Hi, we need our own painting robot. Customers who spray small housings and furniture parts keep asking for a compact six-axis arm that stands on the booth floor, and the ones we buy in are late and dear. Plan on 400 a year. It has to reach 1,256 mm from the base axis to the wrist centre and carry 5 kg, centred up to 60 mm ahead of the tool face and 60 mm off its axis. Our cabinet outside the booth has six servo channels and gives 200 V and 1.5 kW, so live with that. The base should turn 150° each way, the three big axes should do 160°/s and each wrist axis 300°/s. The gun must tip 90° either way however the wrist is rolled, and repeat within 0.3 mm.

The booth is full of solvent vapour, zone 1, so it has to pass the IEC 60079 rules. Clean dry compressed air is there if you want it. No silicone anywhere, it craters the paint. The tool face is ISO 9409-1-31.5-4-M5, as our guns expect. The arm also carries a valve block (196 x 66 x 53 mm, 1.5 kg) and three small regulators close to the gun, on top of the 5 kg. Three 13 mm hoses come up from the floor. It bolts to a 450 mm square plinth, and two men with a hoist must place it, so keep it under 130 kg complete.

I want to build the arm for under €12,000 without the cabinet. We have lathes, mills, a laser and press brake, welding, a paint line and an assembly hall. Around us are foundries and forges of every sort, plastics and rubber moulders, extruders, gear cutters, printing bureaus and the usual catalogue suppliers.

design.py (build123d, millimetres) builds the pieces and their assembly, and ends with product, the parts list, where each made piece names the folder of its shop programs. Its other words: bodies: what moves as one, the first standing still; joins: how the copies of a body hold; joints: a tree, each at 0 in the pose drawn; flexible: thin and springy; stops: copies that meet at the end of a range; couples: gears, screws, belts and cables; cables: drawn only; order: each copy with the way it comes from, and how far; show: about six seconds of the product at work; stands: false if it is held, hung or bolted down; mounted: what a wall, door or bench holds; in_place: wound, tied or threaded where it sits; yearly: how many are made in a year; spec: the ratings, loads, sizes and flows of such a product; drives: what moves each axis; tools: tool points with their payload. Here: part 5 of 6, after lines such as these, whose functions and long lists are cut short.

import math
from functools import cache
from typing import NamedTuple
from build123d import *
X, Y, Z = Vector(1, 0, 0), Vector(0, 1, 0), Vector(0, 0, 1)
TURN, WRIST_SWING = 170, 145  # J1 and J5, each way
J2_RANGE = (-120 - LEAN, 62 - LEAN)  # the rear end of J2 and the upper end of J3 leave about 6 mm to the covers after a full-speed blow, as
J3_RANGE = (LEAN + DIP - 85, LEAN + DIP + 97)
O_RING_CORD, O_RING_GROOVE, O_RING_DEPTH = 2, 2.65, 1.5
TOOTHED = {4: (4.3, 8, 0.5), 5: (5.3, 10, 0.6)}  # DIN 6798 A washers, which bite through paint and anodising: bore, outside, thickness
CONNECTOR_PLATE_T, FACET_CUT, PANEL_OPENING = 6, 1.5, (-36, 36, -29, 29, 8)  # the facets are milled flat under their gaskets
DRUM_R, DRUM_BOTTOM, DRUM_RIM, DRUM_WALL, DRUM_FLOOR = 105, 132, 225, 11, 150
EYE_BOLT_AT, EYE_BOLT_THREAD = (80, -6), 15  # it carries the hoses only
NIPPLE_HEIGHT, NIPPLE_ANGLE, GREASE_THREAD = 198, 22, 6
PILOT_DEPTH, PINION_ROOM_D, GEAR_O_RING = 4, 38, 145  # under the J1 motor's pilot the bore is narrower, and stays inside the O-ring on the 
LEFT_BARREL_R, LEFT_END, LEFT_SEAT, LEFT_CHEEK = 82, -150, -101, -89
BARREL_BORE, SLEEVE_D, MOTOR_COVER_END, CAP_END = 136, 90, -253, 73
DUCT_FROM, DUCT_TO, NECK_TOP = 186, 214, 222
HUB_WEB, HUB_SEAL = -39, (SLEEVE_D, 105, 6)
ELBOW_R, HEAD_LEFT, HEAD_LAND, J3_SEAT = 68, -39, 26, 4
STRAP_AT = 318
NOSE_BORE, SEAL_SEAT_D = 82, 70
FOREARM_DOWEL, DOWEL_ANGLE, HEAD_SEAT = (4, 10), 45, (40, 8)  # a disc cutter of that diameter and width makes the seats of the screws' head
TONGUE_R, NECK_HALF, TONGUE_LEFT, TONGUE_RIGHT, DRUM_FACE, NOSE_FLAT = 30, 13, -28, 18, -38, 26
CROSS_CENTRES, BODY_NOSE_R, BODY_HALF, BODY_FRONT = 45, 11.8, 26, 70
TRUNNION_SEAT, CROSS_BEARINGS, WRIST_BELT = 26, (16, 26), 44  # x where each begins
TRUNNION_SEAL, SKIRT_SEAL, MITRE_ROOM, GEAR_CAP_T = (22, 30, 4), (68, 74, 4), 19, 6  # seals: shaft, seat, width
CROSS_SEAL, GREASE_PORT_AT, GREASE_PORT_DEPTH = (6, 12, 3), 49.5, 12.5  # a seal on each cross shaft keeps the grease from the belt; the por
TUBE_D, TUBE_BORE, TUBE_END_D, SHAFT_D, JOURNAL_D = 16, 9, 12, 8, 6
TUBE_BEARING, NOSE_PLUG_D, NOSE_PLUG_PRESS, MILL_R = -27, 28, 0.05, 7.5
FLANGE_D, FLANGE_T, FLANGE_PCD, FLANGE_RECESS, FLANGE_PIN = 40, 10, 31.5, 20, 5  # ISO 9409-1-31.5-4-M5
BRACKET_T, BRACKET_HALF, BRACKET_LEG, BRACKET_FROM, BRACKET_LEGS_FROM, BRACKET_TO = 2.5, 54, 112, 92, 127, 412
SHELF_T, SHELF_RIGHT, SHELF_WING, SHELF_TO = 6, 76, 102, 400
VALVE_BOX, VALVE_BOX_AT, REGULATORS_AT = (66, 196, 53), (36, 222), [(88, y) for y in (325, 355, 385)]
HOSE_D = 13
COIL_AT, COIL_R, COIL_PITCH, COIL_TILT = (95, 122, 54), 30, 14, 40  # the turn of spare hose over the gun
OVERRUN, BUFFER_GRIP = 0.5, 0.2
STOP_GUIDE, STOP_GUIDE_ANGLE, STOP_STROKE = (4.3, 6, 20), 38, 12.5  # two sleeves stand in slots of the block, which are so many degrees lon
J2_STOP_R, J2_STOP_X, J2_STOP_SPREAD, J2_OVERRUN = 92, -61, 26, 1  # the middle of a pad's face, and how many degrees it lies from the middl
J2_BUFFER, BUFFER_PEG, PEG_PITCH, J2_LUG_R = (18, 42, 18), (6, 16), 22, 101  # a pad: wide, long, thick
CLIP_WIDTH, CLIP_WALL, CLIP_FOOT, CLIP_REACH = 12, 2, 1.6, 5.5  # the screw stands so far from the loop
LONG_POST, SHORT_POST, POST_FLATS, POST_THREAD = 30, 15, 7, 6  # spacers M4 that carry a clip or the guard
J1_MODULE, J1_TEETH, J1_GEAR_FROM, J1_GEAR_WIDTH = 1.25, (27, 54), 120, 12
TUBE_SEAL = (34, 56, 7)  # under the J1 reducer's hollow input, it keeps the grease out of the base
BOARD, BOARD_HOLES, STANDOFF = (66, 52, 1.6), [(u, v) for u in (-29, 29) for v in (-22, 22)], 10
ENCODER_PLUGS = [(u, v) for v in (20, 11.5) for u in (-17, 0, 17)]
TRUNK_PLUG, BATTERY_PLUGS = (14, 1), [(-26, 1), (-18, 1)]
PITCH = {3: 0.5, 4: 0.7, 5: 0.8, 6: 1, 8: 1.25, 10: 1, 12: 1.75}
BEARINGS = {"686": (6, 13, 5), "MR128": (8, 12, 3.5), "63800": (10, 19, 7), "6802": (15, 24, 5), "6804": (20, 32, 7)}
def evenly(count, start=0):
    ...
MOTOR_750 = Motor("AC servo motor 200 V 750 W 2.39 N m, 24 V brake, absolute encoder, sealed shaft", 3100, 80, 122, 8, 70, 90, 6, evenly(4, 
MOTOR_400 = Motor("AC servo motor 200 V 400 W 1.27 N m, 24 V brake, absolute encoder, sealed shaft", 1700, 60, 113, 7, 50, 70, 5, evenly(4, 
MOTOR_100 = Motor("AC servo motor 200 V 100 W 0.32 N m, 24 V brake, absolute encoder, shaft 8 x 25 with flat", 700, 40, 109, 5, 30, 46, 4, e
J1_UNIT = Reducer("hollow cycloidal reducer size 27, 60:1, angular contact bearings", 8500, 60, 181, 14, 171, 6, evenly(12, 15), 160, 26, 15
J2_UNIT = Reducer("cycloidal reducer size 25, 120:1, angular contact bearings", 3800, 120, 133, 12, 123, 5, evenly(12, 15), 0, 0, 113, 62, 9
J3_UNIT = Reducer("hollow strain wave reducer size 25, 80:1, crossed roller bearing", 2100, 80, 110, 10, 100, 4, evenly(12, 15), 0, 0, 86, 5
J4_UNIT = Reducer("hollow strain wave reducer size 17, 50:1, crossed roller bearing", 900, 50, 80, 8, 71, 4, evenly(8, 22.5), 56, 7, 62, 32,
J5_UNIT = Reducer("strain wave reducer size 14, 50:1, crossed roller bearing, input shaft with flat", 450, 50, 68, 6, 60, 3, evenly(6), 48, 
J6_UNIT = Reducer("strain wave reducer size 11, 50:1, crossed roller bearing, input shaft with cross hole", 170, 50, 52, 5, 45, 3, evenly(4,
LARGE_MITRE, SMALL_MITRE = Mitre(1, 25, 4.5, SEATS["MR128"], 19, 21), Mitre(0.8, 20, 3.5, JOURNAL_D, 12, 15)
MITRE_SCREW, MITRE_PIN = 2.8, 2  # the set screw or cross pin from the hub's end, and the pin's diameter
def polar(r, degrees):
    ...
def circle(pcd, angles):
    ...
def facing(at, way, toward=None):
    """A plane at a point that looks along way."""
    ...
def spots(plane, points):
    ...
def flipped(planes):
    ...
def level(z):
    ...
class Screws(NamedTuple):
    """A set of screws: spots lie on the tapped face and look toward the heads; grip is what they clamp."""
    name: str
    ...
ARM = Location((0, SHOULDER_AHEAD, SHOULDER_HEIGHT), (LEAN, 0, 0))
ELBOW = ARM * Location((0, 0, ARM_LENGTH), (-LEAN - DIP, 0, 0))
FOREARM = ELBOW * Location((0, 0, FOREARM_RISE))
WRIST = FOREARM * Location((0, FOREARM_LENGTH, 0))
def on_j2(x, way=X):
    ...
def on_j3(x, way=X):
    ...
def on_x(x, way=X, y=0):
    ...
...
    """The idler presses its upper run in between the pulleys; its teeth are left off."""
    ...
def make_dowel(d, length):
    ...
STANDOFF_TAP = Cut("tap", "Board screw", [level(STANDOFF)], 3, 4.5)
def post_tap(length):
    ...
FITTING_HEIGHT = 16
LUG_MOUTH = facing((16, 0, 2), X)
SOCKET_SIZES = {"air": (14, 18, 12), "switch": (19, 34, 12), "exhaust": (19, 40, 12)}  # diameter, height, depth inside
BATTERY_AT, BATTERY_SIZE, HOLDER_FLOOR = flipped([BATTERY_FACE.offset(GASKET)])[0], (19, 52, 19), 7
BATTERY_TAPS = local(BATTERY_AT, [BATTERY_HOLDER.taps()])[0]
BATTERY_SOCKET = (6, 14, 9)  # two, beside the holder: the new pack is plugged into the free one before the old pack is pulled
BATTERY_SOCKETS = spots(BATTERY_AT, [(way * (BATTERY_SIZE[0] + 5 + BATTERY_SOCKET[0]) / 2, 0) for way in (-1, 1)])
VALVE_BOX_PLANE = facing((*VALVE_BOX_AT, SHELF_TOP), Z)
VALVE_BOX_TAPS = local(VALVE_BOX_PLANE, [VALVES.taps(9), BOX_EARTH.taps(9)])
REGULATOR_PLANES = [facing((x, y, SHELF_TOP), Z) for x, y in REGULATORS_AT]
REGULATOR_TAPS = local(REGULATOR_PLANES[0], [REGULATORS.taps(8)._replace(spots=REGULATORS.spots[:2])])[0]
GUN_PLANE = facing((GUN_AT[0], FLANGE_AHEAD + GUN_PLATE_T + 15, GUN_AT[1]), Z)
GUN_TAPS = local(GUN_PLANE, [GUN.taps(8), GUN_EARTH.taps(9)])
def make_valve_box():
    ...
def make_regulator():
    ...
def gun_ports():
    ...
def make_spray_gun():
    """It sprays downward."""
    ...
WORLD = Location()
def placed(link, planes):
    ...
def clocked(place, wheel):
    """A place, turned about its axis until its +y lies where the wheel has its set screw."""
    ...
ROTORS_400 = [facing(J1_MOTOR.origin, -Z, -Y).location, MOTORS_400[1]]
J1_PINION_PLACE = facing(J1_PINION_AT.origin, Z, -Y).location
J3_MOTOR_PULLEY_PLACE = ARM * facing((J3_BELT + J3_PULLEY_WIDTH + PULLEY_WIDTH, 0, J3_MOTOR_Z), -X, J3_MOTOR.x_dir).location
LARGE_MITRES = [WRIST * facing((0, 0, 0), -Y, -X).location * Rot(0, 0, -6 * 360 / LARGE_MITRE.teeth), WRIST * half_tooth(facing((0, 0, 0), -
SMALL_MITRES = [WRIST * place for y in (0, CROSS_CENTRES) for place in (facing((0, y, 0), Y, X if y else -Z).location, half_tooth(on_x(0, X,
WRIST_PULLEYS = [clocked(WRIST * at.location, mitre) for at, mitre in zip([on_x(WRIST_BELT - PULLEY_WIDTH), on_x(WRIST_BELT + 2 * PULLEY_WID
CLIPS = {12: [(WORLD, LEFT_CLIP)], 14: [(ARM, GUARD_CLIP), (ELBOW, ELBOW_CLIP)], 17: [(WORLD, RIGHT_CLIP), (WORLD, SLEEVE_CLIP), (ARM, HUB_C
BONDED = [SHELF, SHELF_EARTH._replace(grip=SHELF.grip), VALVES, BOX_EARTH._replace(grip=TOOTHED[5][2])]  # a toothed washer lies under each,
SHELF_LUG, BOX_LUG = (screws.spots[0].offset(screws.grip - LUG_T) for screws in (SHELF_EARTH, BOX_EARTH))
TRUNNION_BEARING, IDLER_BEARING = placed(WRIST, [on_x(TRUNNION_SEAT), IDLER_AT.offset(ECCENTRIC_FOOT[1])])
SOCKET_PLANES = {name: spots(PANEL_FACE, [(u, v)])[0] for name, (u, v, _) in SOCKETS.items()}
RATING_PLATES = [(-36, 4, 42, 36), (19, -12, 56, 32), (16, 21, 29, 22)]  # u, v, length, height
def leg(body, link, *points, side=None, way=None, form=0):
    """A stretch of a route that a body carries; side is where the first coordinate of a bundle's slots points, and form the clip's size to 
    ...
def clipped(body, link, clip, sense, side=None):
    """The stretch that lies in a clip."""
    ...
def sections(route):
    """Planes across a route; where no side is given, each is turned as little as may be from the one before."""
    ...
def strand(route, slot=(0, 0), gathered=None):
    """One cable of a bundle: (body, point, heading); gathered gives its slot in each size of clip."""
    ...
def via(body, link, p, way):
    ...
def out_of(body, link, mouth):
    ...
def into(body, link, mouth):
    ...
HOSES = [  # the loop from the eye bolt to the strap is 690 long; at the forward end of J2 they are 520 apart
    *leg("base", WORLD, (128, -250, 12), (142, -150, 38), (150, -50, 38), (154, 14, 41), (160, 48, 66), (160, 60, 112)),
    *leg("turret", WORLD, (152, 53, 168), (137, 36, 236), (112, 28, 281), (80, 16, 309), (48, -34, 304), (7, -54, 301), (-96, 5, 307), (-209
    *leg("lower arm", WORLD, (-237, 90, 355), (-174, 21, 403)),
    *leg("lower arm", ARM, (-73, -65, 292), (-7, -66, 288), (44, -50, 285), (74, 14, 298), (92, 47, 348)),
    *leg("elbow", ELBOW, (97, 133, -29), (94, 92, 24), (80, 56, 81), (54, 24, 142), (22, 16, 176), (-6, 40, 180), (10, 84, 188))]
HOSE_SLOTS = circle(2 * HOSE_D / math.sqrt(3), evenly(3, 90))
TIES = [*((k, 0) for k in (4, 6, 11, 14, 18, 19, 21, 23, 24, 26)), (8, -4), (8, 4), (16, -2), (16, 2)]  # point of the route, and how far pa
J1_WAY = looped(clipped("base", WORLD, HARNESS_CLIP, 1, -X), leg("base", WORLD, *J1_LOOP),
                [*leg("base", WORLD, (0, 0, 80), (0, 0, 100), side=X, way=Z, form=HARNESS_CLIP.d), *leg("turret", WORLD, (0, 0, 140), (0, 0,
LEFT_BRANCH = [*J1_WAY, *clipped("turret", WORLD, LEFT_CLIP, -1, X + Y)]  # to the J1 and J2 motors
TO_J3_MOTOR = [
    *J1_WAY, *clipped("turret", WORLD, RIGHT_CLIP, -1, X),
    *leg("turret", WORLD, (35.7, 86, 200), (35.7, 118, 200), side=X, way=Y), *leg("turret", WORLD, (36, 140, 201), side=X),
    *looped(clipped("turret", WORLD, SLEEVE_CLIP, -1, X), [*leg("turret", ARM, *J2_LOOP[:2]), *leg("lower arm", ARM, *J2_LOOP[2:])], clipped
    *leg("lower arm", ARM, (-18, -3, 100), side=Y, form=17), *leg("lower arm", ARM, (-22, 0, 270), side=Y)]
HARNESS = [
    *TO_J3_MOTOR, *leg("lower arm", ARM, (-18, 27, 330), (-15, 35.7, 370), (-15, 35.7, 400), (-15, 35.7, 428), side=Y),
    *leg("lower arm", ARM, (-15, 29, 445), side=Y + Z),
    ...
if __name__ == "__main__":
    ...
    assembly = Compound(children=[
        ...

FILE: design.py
        *[place * make_wrist_pulley() for place in WRIST_PULLEYS],  # Wrist pulley
        *[place * set_screw(WRIST_PULLEY.cuts[0], JOURNAL_D, 6) for place in WRIST_PULLEYS],  # Wrist pulley set screw
        WRIST * on_x(WRIST_BELT + 0.5).location * make_wrist_belt(),  # Wrist belt-1
        WRIST * IDLER_AT.location * make_idler_eccentric(),  # Idler eccentric-1
        IDLER_BEARING * make_bearing("63800", True),  # Idler bearing outer-1
        IDLER_BEARING * make_bearing("63800", False),  # Idler bearing inner-1
        *IDLER.copies(WRIST),  # Idler screw
        WRIST * WRIST_LID.face.location * make_wrist_gasket(),  # Wrist gasket-1
        WRIST * make_wrist_cover(),  # Wrist cover-1
        *WRIST_COVER.copies(WRIST),  # Wrist cover screw
        WRIST * J6_AT.location * make_reducer_case(J6_UNIT),  # J6 reducer case-1
        WRIST * J6_AT.location * make_reducer_output(J6_UNIT),  # J6 reducer output-1
        clocked(WRIST * J6_AT.location, SMALL_MITRES[2]) * make_reducer_input(J6_UNIT),  # J6 reducer input-1
        *J6_CASE.copies(WRIST),  # J6 case screw
        WRIST * FLANGE_AT.location * make_tool_flange(),  # Tool flange-1
        *J6_OUT.copies(WRIST),  # Flange screw

        WRIST * TOOL_PIN.offset(-8).location * make_dowel(FLANGE_PIN, 16),  # Tool dowel-1
        WRIST * make_gun_bracket(),  # Gun bracket-1
        *TOOL.copies(WRIST),  # Gun bracket screw
        WRIST * GUN_PLANE.location * make_spray_gun(),  # Spray gun-1
        *GUN.copies(WRIST),  # Gun screw
        *GUN_EARTH.copies(WRIST),  # Gun earth screw
        *BONDING.copies(ELBOW),  # Bonding screw
        ELBOW * make_valve_bracket(),  # Valve bracket-1
        ELBOW * SHELF_AT.location * make_shelf(),  # Shelf-1
        *SHELF.copies(ELBOW),  # Shelf screw
        *SHELF_EARTH.copies(ELBOW),  # Shelf earth screw
        *BOX_EARTH.copies(ELBOW),  # Valve box earth screw
        *[washer for screws in BONDED for washer in screws.washers(*TOOTHED[5], ELBOW)],  # Toothed washer M5
        *REGULATORS.washers(*TOOTHED[4], ELBOW),  # Toothed washer M4
        ELBOW * VALVE_BOX_PLANE.location * make_valve_box(),  # Valve box-1
        *VALVES.copies(ELBOW),  # Valve box screw
        *[place * make_regulator() for place in placed(ELBOW, REGULATOR_PLANES)],  # Regulator
        *REGULATORS.copies(ELBOW),  # Regulator screw
    ])


# ---------------------------------------------------------------- the product

def xyz(v):
    return [round(c, 4) for c in v]


def point(link, p=(0, 0, 0)):
    return xyz((link * Location(p)).position)


def heading(link, v):
    return xyz((link * Location(v)).position - link.position)


def numbered(name, count):
    return [f"{name}-{k + 1}" for k in range(count)]


def copies(*things):
    """Names of copies: a set of screws gives all of its own, a plain name its first."""
    out = []
    for thing in things:
        if isinstance(thing, Screws):
            out += numbered(thing.name, len(thing.spots))
        else:
            out.append(thing if thing.rpartition("-")[2].isdigit() else thing + "-1")
    return out


def made(material, finish, *names):
    return {name: {"folder": name.lower().replace(" ", "_"), "material": material, "finish": finish} for name in names}


def bought(what, finish, material, grams, *taps):
    threads = [{"male": False, "d": c.d, "pitch": PITCH[c.d], "from": xyz(s.origin), "to": xyz(s.offset(-c.depth).origin)} for c in taps for s in c.spots]
    return {"bought": what, "finish": finish, "material": material, "grams": round(grams, 1), **({"threads": threads} if threads else {})}


def motor_pieces(size, motor):
    parts = (("Stator", "dark grey paint", "steel", 0.5), ("Rotor", "steel", "steel", 0.2), ("Brake", "blackened steel", "steel", 0.24), ("Encoder", "black plastic", "PBT-GF30", 0.06))
    return {f"{part} {size}": bought(motor.name, finish, material, share * motor.grams) for part, finish, material, share in parts}


def reducer_pieces(joint, unit):
    return {f"{joint} reducer case": bought(unit.name, "blackened steel", "steel", 0.63 * unit.grams),
            f"{joint} reducer output": bought(unit.name, "steel", "steel", 0.27 * unit.grams, output_taps(unit)),
            f"{joint} reducer input": bought(unit.name, "steel", "steel", 0.1 * unit.grams, *([input_taps(unit)] if unit.in_screw else []))}


def with_stud(piece, d, length):
    return {**piece, "threads": [*piece.get("threads", []), {"male": True, "d": d, "pitch": PITCH[d], "from": [0, 0, 0], "to": [0, 0, -length]}]}


def socket_piece(name, what, grams):
    return with_stud(bought(what, "nickel", "brass", grams), SOCKETS[name][2], CONNECTOR_PLATE_T)


def stator(size, k=1):
    return [f"{part} {size}-{k}" for part in ("Stator", "Brake", "Encoder")]


def motor(size, k=1):
    return [*stator(size, k), f"Rotor {size}-{k}"]


def reducer(joint):
    return [f"{joint} reducer {part}" for part in ("case", "output", "input")]


def bearing(name, k=1):
    return [f"{name} bearing outer-{k}", f"{name} bearing inner-{k}"]


def hinge(name, on, moves, link, plane, limits=None):
    return {"name": name, "type": "hinge", "on": on, "moves": moves, "at": point(link, plane.origin), "axis": heading(link, plane.z_dir), **({"range": list(limits)} if limits else {})}


def stops(joint, limits, overrun, *between):
    return [{"joint": joint, "at": end + way * overrun, "between": copies(*between)} for end, way in zip(limits, (-1, 1))]


def spindle(body, on, link, plane):
    return hinge(body, on, body, link, plane)


def geared(follows, drive, ratio, follower, driver):
    return {"follows": follows, "drive": drive, "ratio": ratio, "between": copies(follower, driver)}


def reduced(follows, joint, unit, sense=-1):
    return {**geared(follows, joint, sense * unit.ratio, f"{joint} reducer input", f"{joint} reducer output"), "unit": True}


def belted(follows, drive, follower, driver, belt):
    return {"follows": follows, "drive": drive, "between": copies(follower, driver), "belt": belt + "-1"}


def drive(joint, size, k, rated, peak, speed, **more):
    return {"joint": joint, "by": [f"Stator {size}-{k}", f"Rotor {size}-{k}"], "rated": rated, "peak": peak, "speed": speed, "brake": True, **more}


def cable(d, finish, *runs):
    return {"d": d, "finish": finish, "through": [[body, xyz(p), xyz(way)] for run in runs for body, p, way in run]}


def first(*names):
    return {"put": copies(*names)}


def put(names, link, way, travel):
    names = [names] if isinstance(names, str) else names
    return {"put": names if names[0].startswith("@") else copies(*names), "from": heading(link, way), "travel": travel}


def group(name, link, way, travel, *steps):
    return [{"group": name, "steps": list(steps)}, put("@" + name, link, way, travel)]


def screwed(screws, link=WORLD, deep=0):
    """One step for each direction in which the screws of a set go in."""
    ways = {}
    for name, spot in zip(copies(screws), screws.spots):
        ways.setdefault(tuple(heading(link, spot.z_dir)), []).append(name)
    return [{"put": names, "from": list(way), "travel": screws.length + 2 + deep} for way, names in ways.items()]


def led(name, link, *moves):
    """A piece that comes in round corners: its straight moves, from its place outward."""
    return {"put": copies(name), "path": [heading(link, move) for move in moves]}


def from_beside(screws):
    """The screws at an end of the forearm are brought in sideways, between its two flanges."""
    return [led(name, FOREARM, s.z_dir * (screws.length + 2), (s.origin.X, 0, s.origin.Z)) for name, s in zip(copies(screws), screws.spots)]


def tightened(name, place, cut):
    return put(name, place, cut.spots[0].z_dir, 14)


def wound(*names):
    return {"put": copies(*names), "in_place": "wound"}


def lid_steps(gasket, lid, link, way, travel, screws):
    return [put(gasket, link, way, travel), put(lid, link, way, travel), *screwed(screws, link, travel)]


def mitre_steps(kind, k, travel):
    """A mitre gear goes on hub first; then its set screw or its cross pin."""
    place, fastener, hole = (LARGE_MITRES[k - 1], "Large mitre set screw", mitre_screw(LARGE_MITRE)) if kind == "Large" else (SMALL_MITRES[k - 1], "Mitre pin", MITRE_PIN_HOLE)
    return [put(f"{kind} mitre gear-{k}", place, -Z, travel), tightened(f"{fastener}-{k}", place, hole)]


def wrist_motor_steps(k, pulley, screw, place, wheel):
    """The endless belt is laid over its driven pulley, from the open rear. The motor follows on its plate, pushed to the slack end of the slots,
    and the open end of its pulley enters the loop; it is drawn out until the belt is taut, and screwed down."""
    joint, pair = f"J{k + 3}", slice(2 * k - 2, 2 * k)
    unit = group(joint + " motor", ELBOW, -Y, 115, first(*motor("100 W", k)), put(joint + " motor plate", ELBOW, Y, 30), put(copies(WRIST_DRIVES)[pair], ELBOW, -Y, 12), put(pulley, ELBOW, Y, 25), tightened(screw, place, wheel.cuts[0]))
    return [wound(joint + " belt"), *unit, put(PLATE_WASHERS[pair], ELBOW, -Y, 90), put(copies(MOTOR_PLATE)[pair], ELBOW, -Y, 14)]


def cross_shaft_steps(k):
    return [first(f"Cross shaft-{k}"), put(bearing("Small", 2 * k), WRIST, -X, 20), put(bearing("Small", 2 * k + 1), WRIST, X, 35), *mitre_steps("Small", 2 * k, 15)]


SCREW_SETS = [
    SUMP, BOARD_SCREWS, BOARD_LID, CONNECTORS, POWER_SCREWS, ENCODER_SCREWS, EARTH, BATTERY_HOLDER, BATTERY, J1_CASE, J1_IN, SEAL_RING, J1_OUT, J1_DRIVE, TURRET_COVER, HATCH, J2_OUT, J2_CASE, J2_DRIVE, MOTOR_COVER, SLEEVE, SHOULDER_CAP,
    J3_CASE, J3_IN, J3_DRIVE, BELT_COVER, MOTOR_LID, J3_OUT, ELBOW_CAP, BLANKS, WRIST_DRIVES, REAR_COVER, WINDOW_LID, J4_CASE, J4_IN, J4_OUT, ROOT, TIP,
    J5_CASE, J5_OUT, WRIST_ARM, JACKING_PLUG, WRIST_COVER, J6_CASE, J6_OUT, TOOL, GUN, SHELF, VALVES, REGULATORS, STOP_SCREWS, GREASE_OUTLET, MOTOR_PLATE, IDLER, HOUSING_GREASE, BODY_GREASE, BONDING, GUN_EARTH,
    SHELF_EARTH, BOX_EARTH, BASE_CLIPS, TURRET_CLIPS, SLEEVE_CLIP_SCREW, HUB_CLIP_SCREW, GUARD, GUARD_CLIP_SCREW, ELBOW_CLIP_SCREW]
BRIGHT_SCREWS = [SUMP, BOARD_LID, CONNECTORS, EARTH, JACKING_PLUG, SEAL_RING, HATCH, TURRET_COVER, MOTOR_COVER, SHOULDER_CAP, BELT_COVER, MOTOR_LID, ELBOW_CAP, REAR_COVER, WINDOW_LID, ROOT, TIP, TOOL, GUN, SHELF, VALVES, REGULATORS,
                 HOUSING_GREASE, BODY_GREASE, BONDING, GUN_EARTH, SHELF_EARTH, BOX_EARTH, POWER_SCREWS, ENCODER_SCREWS]
SET_SCREWS = {"J1": "M4x6", "J3": "M4x12", "J4": "M4x10", "Shaft pulley": "M3x6", "Tube pulley": "M3x5", "Wrist pulley": "M3x6", "Large mitre": "M3x4"}
J2_WASHERS, PLATE_WASHERS = numbered("J2 output washer", len(J2_OUT.spots)), numbered("Motor plate washer", len(MOTOR_PLATE.spots))
TOOTHED_WASHERS, REGULATOR_WASHERS = numbered("Toothed washer M5", sum(len(screws.spots) for screws in BONDED)), numbered("Toothed washer M4", len(REGULATORS.spots))
BUFFER_PEGS = numbered("Buffer peg", len(PEGS))
WHITE = "#eceff1 paint"

POWER_D, SIGNAL_D, AIR_D = 5, 4, 4
RIM, CORE = 7.5, 2.9  # the two rings of the round bundle at J1
ROUND_SLOTS = {  # ring and angle of the power and the encoder cable in that bundle
    "J1": ((RIM, 278), (RIM, 344)), "J2": ((RIM, 239), (CORE, 45)), "J3": ((RIM, 121), (RIM, 47)),
    "J4": ((RIM, 82), (CORE, 315)), "J5": ((RIM, 160), (RIM, 16)), "J6": ((RIM, 200), (CORE, 135))}
SLOTS = {  # of the power and the encoder cable in the harness, which lies flat in the turret's duct and beside the J3 motor
    "J3": ((0, 11.6), (2.6, 7.8)), "J4": ((2.6, 2.6), (-2.6, 7.8)), "J5": ((-2.6, 2.6), (2.6, -7.8)), "J6": ((2.6, -2.6), (-2.6, -7.8))}
PURGE_SLOT = (-2.6, -2.6)
GATHERED = {  # in each size of clip: the ring on which the cables lie, and the angles of each joint's two
    12: (3.6, {"J1": (216, 144), "J2": (72, 0)}),
    14: (4.5, {"J4": (30, 90), "J5": (150, 330), "J6": (270, 210)}),
    17: (5.9, {"J3": (90, 45), "J4": (0, 135), "J5": (180, 315), "J6": (270, 225)})}
LAST_BENDS = {"J4": ((-9, -5, -13), (0.1, 0.2, 1)), "J5": ((-25, 3, -17), (1, -0.2, 0.8)), "J6": ((-23, 3, 2), (1, -0.7, -0.3))}  # from each wrist motor's sockets, and the heading there
INSIDE = {name: flipped([plane.offset(-SOCKET_SIZES[name][2])])[0] for name, plane in SOCKET_PLANES.items()}
INSIDE.update({name: flipped([plug.at.offset(-plug.inside)])[0] for name, plug in (("power", POWER), ("encoder", ENCODERS))})
ON_BOARD = BOARD_PLANE.offset(BOARD[2] + 6)
FEED_SLOTS = dict(zip(("J6", "elbow", "J4", "J3", "J5", "J2", "J1", "shoulder"), [(0, 0), *circle(2 * GATHERED[17][0], evenly(7, 18))]))  # of the power cables and the purge tubes in the power clip
POWER_IN = [*clipped("base", WORLD, POWER_CLIP, 1, -Y), *leg("base", WORLD, (59, 76, 52), (77, 52, 51), (93, 14, 48))]  # round under the ledge
ENCODERS_IN = leg("base", WORLD, (42, 80, 40), (26, 66, 48), (20, 43, 50), (33, 19, 47), (79, -4, 45))  # the loop lets the board come out on its lid
ENCODER_SLOTS = circle(2 * SIGNAL_D, (60, 240, 180, 0, 120, 300))


def to_clip(route, slot):
    """One cable of a bundle that lies still in the base, as far as the harness clip."""
    return strand([*route, J1_WAY[0]], slot)[:-1]


def purge_in(room, aside):
    """From the inlet to the harness clip, beside the power cables."""
    inlet = spots(INSIDE["air"], [(0, aside)])[0]
    return out_of("base", WORLD, inlet) + via("base", WORLD, inlet.origin + Vector(46 - aside, -12, -18), (1, 0.1, -0.7)) + to_clip(POWER_IN, FEED_SLOTS[room])


def left_duct(z):
    """From the drum to the J2 motor's room, at that height."""
    return via("turret", WORLD, (-62, 52, z), (-1, 1, 0)) + via("turret", WORLD, (-116, 104, z), (-1, 1, 0)) + via("turret", WORLD, (-130, 136, z), Y)

def to_motor(joint, k):
    """From the harness clip to a motor's power socket (k = 0) or encoder socket (k = 1)."""
    gathered, side = {d: polar(r, angles[joint][k]) for d, (r, angles) in GATHERED.items() if joint in angles}, 14 * k - 7
    run = strand({"J1": LEFT_BRANCH, "J2": LEFT_BRANCH, "J3": TO_J3_MOTOR}.get(joint, HARNESS), SLOTS[joint][k] if joint in SLOTS else None, {**gathered, HARNESS_CLIP.d: polar(*ROUND_SLOTS[joint][k])})
    if joint == "J1":
        mouth = Plane(J1_MOTOR.location * motor_leads(MOTOR_400)[k].location)
        return run + via("turret", WORLD, (-62 + side / 2, 18, 200), (-0.4, -1, 0.5)) + via("turret", WORLD, mouth.origin + Vector(-26, 14, -12), (0.2, -0.8, 0.5)) + into("turret", WORLD, mouth)
    if joint == "J2":
        mouth, z = Plane(J2_MOTOR.location * motor_leads(MOTOR_750)[k].location), 200 + side / 2
        return (run + left_duct(z)
                + via("turret", WORLD, (-132, 166, z), (-0.1, 1, 0)) + via("turret", WORLD, (-162, mouth.origin.Y, 194), (-1, 0, -0.15)) + via("turret", WORLD, mouth.origin + Vector(20, 0, -20), -X) + into("turret", WORLD, mouth))
    if joint == "J3":
        mouth = Plane(J3_MOTOR.location * motor_leads(MOTOR_400)[k].location)
        return run + into("lower arm", ARM, mouth.offset(20)) + into("lower arm", ARM, mouth)
    mouth = Plane(WRIST_MOTORS[int(joint[1]) - 4].location * motor_leads(MOTOR_100)[k].location)
    aside, way = LAST_BENDS[joint]
    return run + via("elbow", ELBOW, mouth.origin + Vector(aside), way) + into("elbow", ELBOW, mouth)


def battery_leads(u):
    """One pole: from the pack to the socket in use, and from each socket to the board, with a loop that lets the cover come well away."""
    mouth = facing(BATTERY_SOCKETS[0].from_local_coords((u, -BATTERY_SOCKET[1] / 2, BATTERY_SOCKET[2] / 2)), -BATTERY_AT.y_dir)
    top = spots(BATTERY_AT.offset(HOLDER_FLOOR + BATTERY_SIZE[2]), [(u + 4, -18)])[0]
    yield out_of("base", WORLD, top) + via("base", WORLD, BATTERY_AT.from_local_coords((u - 15, -22, 24)), -BATTERY_AT.z_dir) + into("base", WORLD, mouth)
    loop = leg("base", WORLD, (71, -110, 42), (54, -92, 28), (14, -80, 17), (-24, -54, 13), (4, -24, 13), (62, -36, 16), (92, -14, 28), (99, 30, 35), (82, 73, 52))  # on the bottom plate, clear of the J1 loop
    for socket, plug, v in zip(BATTERY_SOCKETS, BATTERY_PLUGS, (-1, 1)):
        back = spots(socket.offset(BATTERY_SOCKET[2]), [(u, 4)])[0]
        yield out_of("base", WORLD, back) + out_of("base", WORLD, back.offset(17)) + strand(loop, (u, v)) + into("base", WORLD, spots(ON_BOARD, [(plug[0] + u, plug[1])])[0])


def on_coil(k):
    """The k-th quarter turn of the spare hose."""
    return (Location(COIL_AT, (COIL_TILT, 0, 0)) * Pos(*polar(COIL_R, 180 - 90 * k), COIL_PITCH * (3 - k) / 4)).position


GUN_HOSES = [*leg("elbow", ELBOW, (44, SHELF_TO + 35, SHELF_TOP + 9), (44, 482, SHELF_TOP + 4)), *leg("wrist", WRIST, (58, 20, 46), (64, 70, 42)), *leg("flange", WRIST, *map(on_coil, range(7)), (124, 118, 20))]
GUN_SLOTS, BONDING_SLOT = circle(9, evenly(4, 225)), (-7.2, 0)


def gun_line(k):
    """Paint from the valve box (k = 0), or atomising, fan or trigger air from a regulator: along the wrist and round a loose coil, to the gun."""
    port = Plane(GUN_PLANE.location * gun_ports()[k].location)
    if k:
        x, y = REGULATORS_AT[k - 1]
        mouth, turn = facing((x - 13, y, SHELF_TOP + 7), -X), (x - 52 + 6.5 * k, y + 20, SHELF_TOP + 8)
    else:
        mouth, turn = facing((16, VALVE_BOX_AT[1] + VALVE_BOX[1] / 2, SHELF_TOP + 8), Y), (24, SHELF_TO - 20, SHELF_TOP + 5)
    return out_of("elbow", ELBOW, mouth) + via("elbow", ELBOW, turn, Y) + strand(GUN_HOSES, GUN_SLOTS[k]) + into("flange", WRIST, port)


def lug_mouth(lug):
    return Plane(lug.location * LUG_MOUTH.location)


def tie(k, past):
    """A tie drawn tight round the three hoses."""
    body, plane = sections(HOSES)[k]
    link = plane.offset(past).location
    loop = [via(body, link, Vector(slot) + Vector(polar(HOSE_D / 2 + 0.6, a + turn)), polar(1, a + turn + 90))[0] for slot, a in zip(HOSE_SLOTS, evenly(3, 90)) for turn in (-60, 0, 60)]
    return loop + loop[:1]


def hanger(body, anchor, bundle, radius):
    """A second tie, from a point of the robot to the tie round a bundle."""
    return strand(leg(body, WORLD, anchor, bundle + (anchor - bundle).normalized() * radius))


HOSE_BLOCK = facing((VALVE_BOX_AT[0] - 18, VALVE_BOX_AT[1] - VALVE_BOX[1] / 2 - 8, SHELF_TOP + 32), -Y)
MANIFOLD = facing((VALVE_BOX_AT[0] + 15, VALVE_BOX_AT[1] - VALVE_BOX[1] / 2 - 3, SHELF_TOP + 20), -Y)
BRANCH = leg("elbow", ELBOW, (58, 44, 156), (76, 96, 150), (84, 150, 146))
HANGERS = [("turret", EYE_BOLT.from_local_coords((0, 17, 20)), 8), ("lower arm", (ARM * Location((-73, -49, STRAP_AT))).position, 16)]  # from the eye bolt and the strap, to that point of the hoses

# The electrics. The controller, with its six amplifiers, brake supply, fuses, contactors, purge relays and barriers, stands outside the booth.
#   It holds the sum of the motors to 1.5 kW, and J4 and J6 to the turns that the winding test of the gun's hoses allows.
#   Rails at the power connector: six three-phase motor feeds, 200 V (J2 4.4 A, 13 A peak; J1 and J3 2.8 A, 8.5 A peak; J4 to J6 0.9 A, 2.8 A peak), 24 V 2 A for the brakes, and earth.
#   Rails at the encoder connector: 5 V 0.6 A for the encoders, held at the board by a sense pair and switched by the purge relays; 24 V 20 mA through a barrier for each switch. From the battery pack: 3.6 V 0.3 mA.
#   Each motor and its brake: its amplifier and brake output, by one 5 mm cable from the power connector: thin-walled ETFE cores, 4 x 0.75 mm2 of 1.5 mm and 2 x 0.2 mm2 of 1 mm, in a thin sleeve.
#   Each encoder: its amplifier's serial input, by one 4 mm cable from its plug on the battery board; the trunk joins the board to the encoder connector.
#   The power connector has a contact for each of these 36 cores and one for the earth wire; the harness is made up on it.
#   Motor and encoder cables are torsion-rated robot cable: fine strands, PTFE slip tape, a served screen and a PUR sleeve, for +-360 degrees a metre. The purge tubes are PUR.
#   In the loops at J1, J2 and J3 they lie untied and smeared with silicone-free grease, so that the twist spreads from clip to clip; a loose braid, left out, keeps them from chafing
#   Marks on the harness for each clip give the loops their length, and leave each untwisted at the middle of its joint's range.
#   The battery feeds each encoder through a diode and a resistor on the board. It has two sockets behind its cover, each with a diode of its own, so a change never leaves the encoders without supply.
#   Earth: a wire from the power connector to a screw of its own in the base; the fourth core of each motor's cable earths the link that carries the motor; a wire along the hoses bonds the gun to the elbow.
#   Toothed washers bond the shelf to the elbow, the regulators to the shelf and the bracket to the valve box, and a wire joins the valve box to a screw in the elbow: each has less than 1 ohm to earth.
#   The pressure switch lies in the stop circuit with the stop button and the booth door: each opens the contactors, and the brakes close.
# The purge. One tube ends in the wrist motors' box and one behind the J2 motor; the air comes back past the other motors to the exhaust valve in the base, which holds 5 mbar in the housings.
# Air and paint. Three hoses bring paint, air and the pilot signals to the valve box; from there paint goes straight to the gun, and air through a branch and the regulators.
CABLES = [
    *(cable(POWER_D, "orange rubber", out_of("base", WORLD, spots(INSIDE["power"], [FEED_SLOTS[joint]])[0]), to_clip(POWER_IN, FEED_SLOTS[joint]), to_motor(joint, 0)) for joint in ROUND_SLOTS),
    *(cable(SIGNAL_D, "green rubber", out_of("base", WORLD, mouth), to_clip(ENCODERS_IN, slot), to_motor(joint, 1)) for joint, mouth, slot in zip(ROUND_SLOTS, spots(ON_BOARD, ENCODER_PLUGS), ENCODER_SLOTS)),
    cable(6, "green rubber", out_of("base", WORLD, INSIDE["encoder"]), strand(leg("base", WORLD, (-57, 113, 49), (-37, 73, 20), (-4, 67, 14), (31, 88, 29))), into("base", WORLD, spots(ON_BOARD, [TRUNK_PLUG])[0])),
    *(cable(1.5, finish, run) for u, finish in ((-1, "red rubber"), (1, "black rubber")) for run in battery_leads(u)),
    *(cable(2, "blue rubber", out_of("base", WORLD, INSIDE[name]), via("base", WORLD, (INSIDE[name].offset(20).origin + INSIDE["encoder"].offset(20).origin) / 2, INSIDE["encoder"].origin - INSIDE[name].origin), into("base", WORLD, spots(INSIDE["encoder"], [pin])[0]))
      for name, pin in (("switch", (5, -5)), ("exhaust", (7, 0)))),
    cable(2.5, "yellow rubber", out_of("base", WORLD, spots(INSIDE["power"], [(11, 0)])[0]), via("base", WORLD, (-40, 106, 54), (-0.7, -1, 0)), into("base", WORLD, lug_mouth(EARTH.spots[0]))),
    cable(2.5, "black rubber", out_of("elbow", ELBOW, lug_mouth(BONDING.spots[0])), *(via("elbow", ELBOW, (BONDING.spots[0].origin.X, y, SHELF_TOP - 4), Y) for y in (BRACKET_LEGS_FROM, SHELF_TO - 20)),
          strand(GUN_HOSES, BONDING_SLOT)[1:-4], via("flange", WRIST, on_coil(3) + Vector(-26, 6, 0), (-1, 0.4, 0)), into("flange", WRIST, lug_mouth(GUN_EARTH.spots[0]).offset(12)), into("flange", WRIST, lug_mouth(GUN_EARTH.spots[0]))),  # bonding wire
    cable(2.5, "yellow rubber", out_of("elbow", ELBOW, lug_mouth(SHELF_LUG)), via("elbow", ELBOW, (-10, 152, SHELF_TOP + 10), (0.4, 1, 0.4)), into("elbow", ELBOW, lug_mouth(BOX_LUG))),  # earths the valve box
    cable(AIR_D, "blue plastic", purge_in("elbow", AIR_D / 2), strand(HARNESS, PURGE_SLOT, {**dict.fromkeys(GATHERED, (0, 0)), HARNESS_CLIP.d: polar(CORE, 225)})),
    cable(AIR_D, "blue plastic", purge_in("shoulder", -AIR_D / 2), strand(LEFT_BRANCH, None, {12: polar(GATHERED[12][0], 288), HARNESS_CLIP.d: polar(RIM, 313)}), left_duct(DUCT_TO - 4.5), via("turret", WORLD, (LEFT_END, 152, 218), (-1, 0, 0.3)), via("turret", WORLD, (MOTOR_COVER_END + 18, 156, 226), -X)),
    cable(AIR_D, "white plastic", into("turret", WORLD, NIPPLE_AT.offset(-DRUM_WALL)), via("turret", WORLD, (46, 8, NIPPLE_HEIGHT - 3), (-1, -0.9, -0.3)), into("turret", WORLD, GREASE_FITTING_AT.offset(FITTING_HEIGHT))),  # grease, to the J1 gears
    *(cable(HOSE_D, "black rubber", strand(HOSES, slot), into("elbow", ELBOW, spots(HOSE_BLOCK, [(0, v)])[0])) for slot, v in zip(HOSE_SLOTS, (-12, 0, 12))),
    cable(11, "black rubber", out_of("elbow", ELBOW, MANIFOLD), strand([*leg("elbow", ELBOW, (40, 86, 178), (36, 52, 172)), *BRANCH])),
    *(cable(AIR_D, "white plastic", strand([*BRANCH[1:], *leg("elbow", ELBOW, (88, 222, 140), (SHELF_WING + 12, y - 44, 152), (SHELF_WING + 14, y - 14, SHELF_TOP + 6))], slot)[1:], into("elbow", ELBOW, facing((x + 13, y, SHELF_TOP + 7), X)))
      for (x, y), slot in zip(REGULATORS_AT, circle(5, evenly(3)))),
    *(cable(6, "black rubber", gun_line(k)) for k in range(4)),
    *(cable(2.2, "white plastic", tie(*at)) for at in TIES),
    *(cable(2.2, "white plastic", hanger(body, anchor, HOSES[k][1], HOSE_D)) for body, anchor, k in HANGERS)]

product = {
    "name": "Six-axis painting robot",
    "yearly": 400,
    "pieces": {
        **made("ductile iron", WHITE, "Base", "Turret"),
        **made("aluminium A356", WHITE, "Turret cover", "Shoulder cover", "Lower arm", "Belt cover", "Elbow housing", "Rear cover", "Forearm"),
        **made("aluminium 6061-T6", WHITE, "Shoulder cap", "Elbow cap", "Forearm hub", "Wrist housing", "Wrist body", "Wrist arm", "Wrist cover", "Wrist cap", "Nose plug"),
        **made("aluminium 6061-T6", "aluminium", "Motor adapter", "J3 pulley", "J3 motor pulley", "J4 pulley", "J4 motor pulley", "Shaft pulley", "Tube pulley", "Wrist pulley", "Shelf"),
        **made("aluminium 6061-T6", "nickel", "Connector plate"),
        **made("aluminium 6061-T6", "#149be6 anodised aluminium", "Gun bracket"),
        **made("steel C45", "steel", "Shoulder sleeve", "Drive tube", "Drive shaft", "Cross shaft", "Stop block", "Idler eccentric"),
        **made("alloy steel 42CrMo4", "steel", "J1 gear", "J1 pinion"),
        **made("stainless steel 303", "stainless steel", "Tool flange"),
        **made("acetal (POM)", "white plastic", "J1 cable tube", "J3 cable tube"),
        **made("steel DC01", WHITE, "Bottom plate", "Board lid", "Seal ring", "Hatch", "Motor lid", "Window lid"),
        **made("steel DC01", "black paint", "Battery cover"),
        **made("steel DC01", "zinc steel", "J4 motor plate", "J5 motor plate", "J6 motor plate", "Nut bar", "Belt guard"),
        **made("TPU", "black rubber", "J1 buffer", "J2 buffer", "J3 buffer"),
        **made("aluminium 5052-H32", WHITE, "Valve bracket"),
        **made("rubber FKM", "grey rubber", "Bottom gasket", "Connector gasket", "Battery gasket", "Wiper", "Turret gasket", "Hatch gasket", "Shoulder gasket", "Belt cover gasket", "Motor lid gasket", "Elbow gasket", "Rear gasket", "Window gasket", "Wrist gasket"),
        **made("FR4", "green plastic", "Battery board"),
        **motor_pieces("750 W", MOTOR_750), **motor_pieces("400 W", MOTOR_400), **motor_pieces("100 W", MOTOR_100),
        **{name: piece for k, unit in enumerate((J1_UNIT, J2_UNIT, J3_UNIT, J4_UNIT, J5_UNIT, J6_UNIT)) for name, piece in reducer_pieces(f"J{k + 1}", unit).items()},
        **{s.name: {"bought": f"{s.kind} M{s.size}x{s.length}", **({"finish": "stainless steel"} if s in BRIGHT_SCREWS else {})} for s in SCREW_SETS},
        **{f"{name} set screw": {"bought": f"ISO4026 {size}"} for name, size in SET_SCREWS.items()},
        **{f"Small bearing {ring}": {"bought": "BEARING 686"} for ring in ("outer", "inner")},
        **{f"{name} bearing {ring}": bought(f"sealed ball bearing {number}, %g x %g x %g" % BEARINGS[number], "steel", "steel", grams)
           for name, number, grams in (("Shaft", "MR128", 0.6), ("Idler", "63800", 4), ("Tube", "6802", 3.5), ("Trunnion", "6804", 9)) for ring in ("outer", "inner")},
        "Buffer peg": {"bought": "ISO2338 %dx%d" % BUFFER_PEG},
        "Stop block sleeve": bought("spacer sleeve %g x %g x %g" % STOP_GUIDE, "zinc steel", "steel", 2),
        "Base plug": {"bought": f"{BASE_PLUG.kind} M{BASE_PLUG.size}x{BASE_PLUG.length}", "finish": WHITE},
        "J2 output washer": {"bought": "ISO7089 M8"},
        "Motor plate washer": {"bought": "ISO7089 M4"},
        **{f"Toothed washer M{size}": bought(f"toothed lock washer DIN 6798 A M{size}", "stainless steel", "stainless steel 304", grams) for size, grams in zip(TOOTHED, (0.14, 0.27))},
        "Sealing washer": {"bought": "NYLON M3"},
        "Standoff": bought(f"blind self-clinching standoff M3 x {STANDOFF}", "zinc steel", "steel", 1, STANDOFF_TAP),
        **{name: with_stud(bought(f"hexagon spacer M4 x {length} with stud", "zinc steel", "steel", 0.3 * length, post_tap(length)), 4, POST_THREAD) for name, length in (("Long post", LONG_POST), ("Short post", SHORT_POST))},
        **{f"Clip {d} mm": bought(f"cushioned P-clip DIN 3016-1, {d} x {CLIP_WIDTH}, for M4", "black plastic", "steel", 0.5 * d) for d in CLIPS},
        "Earth lug": bought("crimp ring terminal M5, 2.5 mm2", "nickel", "copper", 1),
        "Grease nipple": with_stud(bought("bulkhead grease nipple M6 with cap, for 4 mm tube", WHITE, "steel", 8), GREASE_THREAD, DRUM_WALL),
        "Grease fitting": with_stud(bought("push-in grease fitting M6, for 4 mm tube", "nickel", "brass", 9), GREASE_THREAD, 8),
        "Mitre pin": bought(f"spring pin ISO 8752 {MITRE_PIN} x {SMALL_MITRE.hub_d}", "blackened steel", "spring steel", 0.2),
        "Mitre shim": bought("shim ring 6 x 8 x 1", "steel", "steel", 0.2),
        "Forearm dowel": {"bought": "ISO2338 %dx%d" % FOREARM_DOWEL},
        "Wrist dowel": {"bought": "ISO2338 4x10"},
        "Tool dowel": {"bought": f"ISO2338 {FLANGE_PIN}x16"},
        **{f"{name} O-ring": {"bought": f"ORING {bore:g}x{O_RING_CORD}", "material": "rubber FKM"} for name, bore in (("Cap", CAP_O_RING), ("Gear room", GEAR_O_RING), ("Root", 2 * HUB_GROOVE[0]), ("Tip", 2 * WRIST_GROOVE[0]))},
        "Key 5 mm": bought("parallel key DIN 6885 A 5 x 5 x 16", "steel", "steel", 3),
        "Key 6 mm": bought("parallel key DIN 6885 A 6 x 6 x 20", "steel", "steel", 5),
        **{f"{name} seal": bought("shaft seal %d x %d x %d, FKM" % sizes, "black rubber", "rubber FKM", grams)
           for name, sizes, grams in (("Centre", TUBE_SEAL, 16), ("Hub", HUB_SEAL, 30), ("Nose", NOSE_SEAL, 18), ("Trunnion", TRUNNION_SEAL, 3), ("Skirt", SKIRT_SEAL, 6), ("Cross shaft", CROSS_SEAL, 0.6))},
        "Sealing cap": bought(f"sealing cap {MITRE_ROOM} x {GEAR_CAP_T}, FKM", "black rubber", "rubber FKM", 3),
        **{f"{name} wear sleeve": bought(f"hard stainless wear sleeve for a {d} mm shaft seal, ground", "stainless steel", "stainless steel 420", grams) for name, d, grams in (("Hub", SEAL_SEAT_D, 4), ("Trunnion", TRUNNION_SEAL[0], 1))},
        "Large mitre gear": bought("mitre gear module 1, 25 teeth, bore 12, hardened", "steel", "steel", 18, mitre_screw(LARGE_MITRE)),
        "Small mitre gear": bought("mitre gear module 0.8, 20 teeth, bore 6, with pin hole, hardened", "steel", "steel", 7),
        "J3 belt": bought("toothed belt HTD 375-5M-9", "black rubber", "rubber CR", 14),
        "J4 belt": bought("toothed belt HTD 264-3M-6", "black rubber", "rubber CR", 4),
        "J5 belt": bought("toothed belt HTD 147-3M-6", "black rubber", "rubber CR", 2),
        "J6 belt": bought("toothed belt HTD 135-3M-6", "black rubber", "rubber CR", 2),
        "Wrist belt": bought("toothed belt HTD 156-3M-6", "black rubber", "rubber CR", 2),
        "Power connector": bought("flange receptacle MS3102 28-21, 37 pins, 500 V 13 A, keyed, with gasket", "nickel", "aluminium", 110),
        "Encoder connector": bought("flange receptacle MIL-DTL-26482 16-26, 26 pins, bayonet, with gasket, supply inlet 5 V 2 A", "nickel", "aluminium", 25),
        "Purge air inlet": socket_piece("air", "bulkhead push-in fitting M10 x 1, 6 to twice 4 mm, with O-ring", 20),
        "Pressure switch": socket_piece("switch", "pressure switch M10 x 1, 50 Pa, 24 V 20 mA, with O-ring", 60),
        "Exhaust valve": socket_piece("exhaust", "purge relief valve M10 x 1, 5 mbar, with spark arrester, flow switch 10 l/min 24 V 20 mA and O-ring", 80),
        "Battery pack": bought("lithium battery pack 3.6 V 4 Ah, not rechargeable, potted, with protection and a short lead with keyed plug", "blue plastic", "PBT-GF30", 32),
        "Battery holder": bought("battery clip 19 mm with two M3 inserts", "black plastic", "PA6", 9, BATTERY_TAPS),
        "Battery socket": bought("keyed two-pole socket on leads, with adhesive foot", "white plastic", "PA6", 1),
        **{name: bought(f"self-adhesive aluminium name plate {length} x {height}", "aluminium", "aluminium", 2) for name, (_, _, length, height) in zip(("Rating plate", "Purge plate", "Approval plate"), RATING_PLATES)},
        "Eye bolt": with_stud(bought("eye bolt JIS B 1168 M8", WHITE, "steel", 40), 8, EYE_BOLT_THREAD),
        "Valve box": bought("air-piloted paint and air valve block in its case, 6 bar", "#dfe2df paint", "aluminium", 1500, *VALVE_BOX_TAPS),
        "Regulator": bought("miniature air regulator, 0 to 6 bar", "dark grey paint", "aluminium", 60, REGULATOR_TAPS),
        "Spray gun": bought("automatic air spray gun, 0.8 mm nozzle, 3 bar", "stainless steel", "stainless steel 304", 330, *GUN_TAPS),
        "Strap": {**bought("cable tie 6 x 450", "white plastic", "PA6", 4), "flexible": True}},
    "bodies": {
        "base": [],
        "turret": copies("Turret", "J1 reducer output", J1_OUT, "Gear room O-ring", *BUFFER_PEGS, "J2 buffer-1", "J2 buffer-2", "Grease nipple", "Grease fitting", GREASE_OUTLET,
                         "J1 cable tube", "Long post-1", "Long post-2", "Clip 12 mm-1", "Clip 17 mm-1", TURRET_CLIPS, "Clip 17 mm-2", SLEEVE_CLIP_SCREW,
                         *stator("400 W"), J1_DRIVE, "Turret gasket", "Turret cover", TURRET_COVER, "Eye bolt", "Hatch gasket", "Hatch", HATCH,
                         "J2 reducer case", "Motor adapter", J2_CASE, *stator("750 W"), J2_DRIVE, "Shoulder gasket", "Shoulder cover", MOTOR_COVER, "Shoulder sleeve", SLEEVE, "Shoulder cap", "Cap O-ring", SHOULDER_CAP),
        "lower arm": copies("Lower arm", "Hub seal", "J2 reducer output", *J2_WASHERS, J2_OUT, "J3 reducer case", J3_CASE, *stator("400 W", 2), J3_DRIVE, "J3 belt", "Belt cover gasket", "Belt cover", BELT_COVER,
                            "Nut bar-1", "Nut bar-2", "Motor lid gasket", "Motor lid", MOTOR_LID, "Strap",
                            *numbered("Short post", 3), "Clip 17 mm-3", HUB_CLIP_SCREW, "Belt guard", GUARD, "Clip 14 mm-1", GUARD_CLIP_SCREW),

        "elbow": copies("Elbow housing", "J3 reducer output", J3_OUT, "J3 cable tube", "Elbow gasket", "Elbow cap", ELBOW_CAP, BLANKS, *stator("100 W", 1), *stator("100 W", 2), *stator("100 W", 3), WRIST_DRIVES,
                        "J3 buffer-1", "J3 buffer-2", "J4 motor plate", "J5 motor plate", "J6 motor plate", MOTOR_PLATE, *PLATE_WASHERS, "Short post-4", "Clip 14 mm-2", ELBOW_CLIP_SCREW,
                        "Earth lug-2", BONDING, "Earth lug-4", SHELF_EARTH, "Earth lug-5", BOX_EARTH, *TOOTHED_WASHERS, *REGULATOR_WASHERS,
                        "J4 belt", "J5 belt", "J6 belt", "Rear gasket", "Rear cover", REAR_COVER, "Window gasket", "Window lid", WINDOW_LID, "J4 reducer case", J4_CASE, "Nose seal",
                        "Valve bracket", "Shelf", SHELF, "Valve box", VALVES, "Regulator-1", "Regulator-2", "Regulator-3", REGULATORS),
        "forearm": copies("Forearm hub", "J4 reducer output", J4_OUT, "Forearm", ROOT, "Wrist housing", TIP, "Tube bearing outer-1", "Tube bearing outer-2", "Nose plug",
                          "Hub wear sleeve", "Trunnion wear sleeve", "Forearm dowel-1", "Forearm dowel-2", "Root O-ring", "Tip O-ring", "Cross shaft seal-1", HOUSING_GREASE,
                          "Small bearing outer-1", "Small bearing outer-2", "Small bearing outer-3", "J5 reducer case", J5_CASE, "Trunnion bearing inner"),
        "wrist": copies("Wrist body", "Wrist arm", "J5 reducer output", J5_OUT, WRIST_ARM, "Wrist dowel", "Wrist cap", JACKING_PLUG, "Trunnion bearing outer", "Small bearing outer-4", "Small bearing outer-5",
                        "Trunnion seal", "Skirt seal", "Cross shaft seal-2", "Sealing cap", BODY_GREASE, "Idler eccentric", "Idler bearing inner", IDLER, "Wrist belt", "Wrist gasket", "Wrist cover", WRIST_COVER, "J6 reducer case", J6_CASE),
        "flange": copies("Tool flange", "J6 reducer output", J6_OUT, "Tool dowel", "Gun bracket", TOOL, "Spray gun", GUN, "Earth lug-3", GUN_EARTH),
        "J1 input": copies("J1 reducer input", "J1 gear", J1_IN),
        "J1 rotor": copies("Rotor 400 W-1", "Key 5 mm-1", "J1 pinion", "J1 set screw"),
        "J2 rotor": copies("Rotor 750 W", "Key 6 mm", "J2 reducer input"),
        "J3 input": copies("J3 reducer input", "J3 pulley", J3_IN),
        "J3 rotor": copies("Rotor 400 W-2", "Key 5 mm-2", "J3 motor pulley", "J3 set screw"),
        "J4 input": copies("J4 reducer input", "J4 pulley", J4_IN),
        "J4 rotor": copies("Rotor 100 W-1", "J4 motor pulley", "J4 set screw"),
        "J5 input": copies("J5 reducer input", "Large mitre gear-2", "Large mitre set screw-2"),
        "drive tube": copies("Drive tube", "Shaft bearing outer-1", "Shaft bearing outer-2", "Tube bearing inner-1", "Tube bearing inner-2", "Tube pulley", "Tube pulley set screw", "Large mitre gear-1", "Large mitre set screw-1"),
        "J5 rotor": copies("Rotor 100 W-2", "Shaft pulley-1", "Shaft pulley set screw-1"),
        "J6 input": copies("J6 reducer input", "Small mitre gear-3", "Mitre pin-3"),
        "front cross shaft": copies("Cross shaft-2", "Small bearing inner-4", "Small bearing inner-5", "Small mitre gear-4", "Mitre pin-4", "Wrist pulley-2", "Wrist pulley set screw-2"),
        "rear cross shaft": copies("Cross shaft-1", "Small bearing inner-2", "Small bearing inner-3", "Small mitre gear-2", "Mitre pin-2", "Wrist pulley-1", "Wrist pulley set screw-1"),
        "idler": copies("Idler bearing outer"),
        "drive shaft": copies("Drive shaft", "Shaft bearing inner-1", "Shaft bearing inner-2", "Mitre shim", "Small bearing inner-1", "Small mitre gear-1", "Mitre pin-1", "Shaft pulley-3", "Shaft pulley set screw-3"),
        "J6 rotor": copies("Rotor 100 W-3", "Shaft pulley-2", "Shaft pulley set screw-2")},
    "joins": [  # screws go in with thread locker, bearings with retaining compound, and flanges and spigots with liquid gasket; the standoffs are clinched
        *([*copies(a, b), "press"] for a, b in (
            *((f"Standoff-{k}", "Board lid") for k in (1, 2, 3, 4)), ("Centre seal", "J1 reducer case"), ("Hub seal", "Lower arm"), ("Nose seal", "Elbow housing"), ("Hub wear sleeve", "Forearm hub"),
            ("Trunnion seal", "Wrist body"), ("Trunnion wear sleeve", "Wrist housing"), ("Skirt seal", "Wrist arm"), ("Sealing cap", "Wrist body"),
            *((peg, "Turret") for peg in BUFFER_PEGS), *((f"J2 buffer-{k // 2 + 1}", peg) for k, peg in enumerate(BUFFER_PEGS)),
            ("Forearm dowel-1", "Forearm hub"), ("Forearm dowel-2", "Wrist housing"), ("Cross shaft seal-1", "Wrist housing"), ("Cross shaft seal-2", "Wrist body"),
            ("Shaft bearing outer-1", "Tube pulley"), ("Shaft bearing outer-2", "Large mitre gear-1"), ("Tube bearing outer-1", "Forearm hub"), ("Tube bearing inner-2", "Drive tube"),
            ("Nose plug", "Wrist housing"), ("Small bearing inner-1", "Drive shaft"),
            *((f"Small bearing inner-{k}", f"Cross shaft-{k // 2}") for k in (2, 3, 4, 5)), *((f"Mitre pin-{k}", f"Small mitre gear-{k}") for k in (1, 2, 3, 4)),
            ("Trunnion bearing outer", "Wrist body"), ("Trunnion bearing inner", "Wrist housing"), ("Wrist dowel", "Wrist body"), ("Wrist cap", "Wrist arm"), ("Tool dowel", "Tool flange"))),
        *([*copies(name, "Base"), "glue"] for name in ("Rating plate", "Purge plate", "Approval plate")),
        *([f"J1 buffer-{k}", "Base-1", "glue"] for k in (1, 2)),  # at its far end
        *([f"J3 buffer-{k}", "Elbow housing-1", "glue"] for k in (1, 2)),
        *([f"Battery socket-{k}", "Battery cover-1", "glue"] for k in (1, 2)),
        *([f"Small bearing outer-{k}", "Wrist housing-1" if k < 4 else "Wrist body-1", "glue"] for k in (2, 3, 4, 5)),  # slid home by hand, in retaining compound
        ["Small bearing outer-1", "Nose plug-1", "glue"], ["Tube bearing outer-2", "Wrist housing-1", "glue"], ["Idler bearing inner-1", "Idler eccentric-1", "glue"],
        ["J1 cable tube-1", "Turret-1", "snap"], ["J3 cable tube-1", "Elbow housing-1", "snap"],
        ["Battery pack-1", "Battery holder-1", "clamp"], ["Strap-1", "Lower arm-1", "tie"]],
    "joints": [
        hinge("J1", "base", "turret", WORLD, level(J1_OUTPUT), (-TURN, TURN)),
        hinge("J2", "turret", "lower arm", WORLD, on_j2(J2_OUTPUT), J2_RANGE),
        hinge("J3", "lower arm", "elbow", ELBOW, on_x(J3_OUTPUT), J3_RANGE),
        hinge("J4", "elbow", "forearm", FOREARM, on_y(J4_OUTPUT), (-190, 190)),
        hinge("J5", "forearm", "wrist", WRIST, on_x(0), (-WRIST_SWING, WRIST_SWING)),  # all of it with J4 and J6 at 0, and 100 wherever they stand; between, the controller's tool zone keeps the offset gun off arm and shelf
        hinge("J6", "wrist", "flange", WRIST, FLANGE_AT, (-360, 360)),
        spindle("J1 input", "turret", WORLD, level(J1_OUTPUT)),
        spindle("J1 rotor", "turret", WORLD, J1_MOTOR.reverse()),
        spindle("J2 rotor", "turret", WORLD, J2_MOTOR),
        spindle("J3 input", "lower arm", ARM, on_j3(J3_SEAT)),
        spindle("J3 rotor", "lower arm", ARM, J3_MOTOR),
        spindle("J4 input", "elbow", ELBOW, J4_AT),
        spindle("J4 rotor", "elbow", ELBOW, J4_MOTOR),
        spindle("J5 input", "forearm", WRIST, on_x(DRUM_FACE)),
        spindle("drive tube", "forearm", WRIST, on_y(TUBE_BEARING)),
        spindle("J5 rotor", "elbow", ELBOW, J5_MOTOR),
        spindle("J6 input", "wrist", WRIST, J6_AT),
        spindle("front cross shaft", "wrist", WRIST, on_x(CROSS_BEARINGS[1], X, CROSS_CENTRES)),
        spindle("rear cross shaft", "forearm", WRIST, on_x(CROSS_BEARINGS[1])),
        spindle("idler", "wrist", WRIST, IDLER_AT.offset(ECCENTRIC_FOOT[1])),
        spindle("drive shaft", "forearm", WRIST, on_y(CROSS_BEARINGS[0])),
        spindle("J6 rotor", "elbow", ELBOW, J6_MOTOR)],
    "stops": [
        *stops("J1", (-TURN, TURN), OVERRUN, "Turret", "Stop block"), *(stops("J3", J3_RANGE, OVERRUN, f"J3 buffer-{k + 1}", "Lower arm")[k] for k in (0, 1)),
        *(stops("J2", J2_RANGE, J2_OVERRUN, "Lower arm", f"J2 buffer-{2 - k}")[k] for k in (0, 1))],
    "couples": [  # each train is given for its own axis: J4 also turns the J5 and J6 inputs, and J5 the J6 input, which the controller makes up for
        reduced("J1 input", "J1", J1_UNIT),
        geared("J1 rotor", "J1 input", -J1_TEETH[1] / J1_TEETH[0], "J1 pinion", "J1 gear"),
        reduced("J2 rotor", "J2", J2_UNIT),
        reduced("J3 input", "J3", J3_UNIT),
        belted("J3 rotor", "J3 input", "J3 motor pulley", "J3 pulley", "J3 belt"),
        reduced("J4 input", "J4", J4_UNIT),
        belted("J4 rotor", "J4 input", "J4 motor pulley", "J4 pulley", "J4 belt"),
        reduced("J5 input", "J5", J5_UNIT),
        geared("drive tube", "J5 input", -1, "Large mitre gear-1", "Large mitre gear-2"),
        belted("J5 rotor", "drive tube", "Shaft pulley-1", "Tube pulley", "J5 belt"),
        reduced("J6 input", "J6", J6_UNIT),
        geared("front cross shaft", "J6 input", -1, "Small mitre gear-4", "Small mitre gear-3"),
        belted("rear cross shaft", "front cross shaft", "Wrist pulley-1", "Wrist pulley-2", "Wrist belt"),
        {**belted("idler", "front cross shaft", "Idler bearing outer", "Wrist pulley-2", "Wrist belt"), "crossed": True},
        geared("drive shaft", "rear cross shaft", -1, "Small mitre gear-1", "Small mitre gear-2"),
        belted("J6 rotor", "drive shaft", "Shaft pulley-2", "Shaft pulley-3", "J6 belt")],
    "drives": [
        drive("J1", "400 W", 1, 120, 360, 185), drive("J2", "750 W", 1, 240, 600, 185), drive("J3", "400 W", 2, 82, 178, 185),
        drive("J4", "100 W", 1, 18, 44, 360), drive("J5", "100 W", 2, 9, 23, 410, **{"with": "J4"}), drive("J6", "100 W", 3, 3.5, 8.3, 500, **{"with": "J5"})],  # J6 with J4 as well
    "tools": [{"on": "Tool flange-1", "at": point(WRIST, TOOL_FACE.origin), "payload_kg": 5}],
    "cables": CABLES,
    "order": [  # the harness comes made up on the power connector; it is drawn on and laid in each clip before that is screwed down, and the hoses go on last; they have no step here
        first("Base"), put("Power connector", WORLD, POWER_FACE.z_dir, 25), *screwed(POWER_SCREWS), put("Earth lug", WORLD, -Z, 70), *screwed(EARTH, deep=60),
        *(led(name, WORLD, Z * -10, (UNDER_LEDGE.origin - clip.seat.origin) / 2, Z * -70) for name, clip in (("Clip 17 mm-4", POWER_CLIP), ("Clip 20 mm-1", HARNESS_CLIP))), *screwed(BASE_CLIPS, deep=60),
        *group("J1 reducer", WORLD, Z, 80, first(*reducer("J1")), put("Centre seal", WORLD, -Z, 10)), *screwed(J1_CASE),
        put("Stop block", WORLD, Z, 25), put(["J1 buffer-1", "J1 buffer-2", "Stop block sleeve-1", "Stop block sleeve-2"], WORLD, Z, 25), *screwed(STOP_SCREWS),
        put("J1 gear", WORLD, Z, 20), *screwed(J1_IN),
        *group("turret", WORLD, Z, 40, first("Turret"), *(put(names, WORLD, face.z_dir, 12) for k, face in enumerate(PAD_SEATS) for names in (BUFFER_PEGS[2 * k:2 * k + 2], f"J2 buffer-{k + 1}")),
               put("Seal ring", WORLD, -Z, 25), put("Wiper", WORLD, -Z, 20), put("Gear room O-ring", WORLD, -Z, 10)),
        *screwed(J1_OUT),
        *(led(name, WORLD, Z * 12, polar(200, (a + 45) // 90 * 90)) for name, a in zip(copies(SEAL_RING), SEAL_RING_ANGLES)),  # the turret, still without its motor, is turned to clear each
        put("Grease nipple", WORLD, NIPPLE_AT.z_dir, 15), put("Grease fitting", WORLD, Z, 90), *screwed(GREASE_OUTLET),
        put("J1 cable tube", WORLD, Z, 180), put(["Long post-1", "Long post-2"], WORLD, Z, 90), put(["Clip 12 mm-1", "Clip 17 mm-1"], WORLD, Z, 60), *screwed(TURRET_CLIPS),
        *group("J1 motor", WORLD, Z, 120, first(*motor("400 W")), put("Key 5 mm-1", ROTORS_400[0], X, 10), put("J1 pinion", WORLD, -Z, 30), tightened("J1 set screw", J1_PINION_PLACE, J1_PINION.cuts[0])), *screwed(J1_DRIVE),
        *lid_steps("Turret gasket", "Turret cover", WORLD, Z, 45, TURRET_COVER), put("Eye bolt", WORLD, Z, 15),
        *group("lower arm", WORLD, Z, 180, first("Lower arm"), put("Short post-1", ARM, X, 65), put("Hub seal", ARM, X, 15)),
        put(reducer("J2"), WORLD, -X, 110), put(J2_WASHERS, ARM, X, 110), *screwed(J2_OUT, ARM),
        put("Motor adapter", WORLD, -X, 50), *screwed(J2_CASE),
        *group("J2 motor", WORLD, -X, 70, first(*motor("750 W")), put("Key 6 mm", J2_MOTOR.location, X, 10)), *screwed(J2_DRIVE),
        led("Clip 17 mm-3", ARM, X * 3, Z * -40, X * 110), led(HUB_CLIP_SCREW, ARM, X * 10, Z * -20, X * 110), put("Shoulder sleeve", WORLD, X, 65), *screwed(SLEEVE), put("Clip 17 mm-2", WORLD, X, 35), *screwed(SLEEVE_CLIP_SCREW),
        put(reducer("J3"), ARM, X, 80), *screwed(J3_CASE, ARM),
        put("J3 pulley", ARM, X, 15), *screwed(J3_IN, ARM),
        *group("J3 motor", ARM, -X, 150, first(*motor("400 W", 2)), put("Key 5 mm-2", ROTORS_400[1], X, 10)), put(["Nut bar-1", "Nut bar-2"], ARM, X, 10), *screwed(J3_DRIVE, ARM),
        wound("J3 belt"),  # endless: the motor's pulley goes into its loop, and the motor is drawn back in its slots before its screws are tightened
        put("J3 motor pulley", ARM, X, 25), tightened("J3 set screw", J3_MOTOR_PULLEY_PLACE, J3_MOTOR_PULLEY.cuts[0]),
        put(["Short post-2", "Short post-3"], ARM, X, 20), put("Belt guard", ARM, X, 10), *screwed(GUARD, ARM), put("Clip 14 mm-1", ARM, X, 10), *screwed(GUARD_CLIP_SCREW, ARM),
        *group("elbow", ELBOW, -X, 160, first("Elbow housing"), *(put(f"J3 buffer-{k + 1}", ELBOW, face.z_dir, 10) for k, face in enumerate(DOG_SEATS))), *screwed(J3_OUT, ELBOW), *screwed(BLANKS, ELBOW),
        put("J3 cable tube", ELBOW, -X, 140), put("Short post-4", ELBOW, -X, 50), put("Clip 14 mm-2", ELBOW, -X, 30), *screwed(ELBOW_CLIP_SCREW, ELBOW),
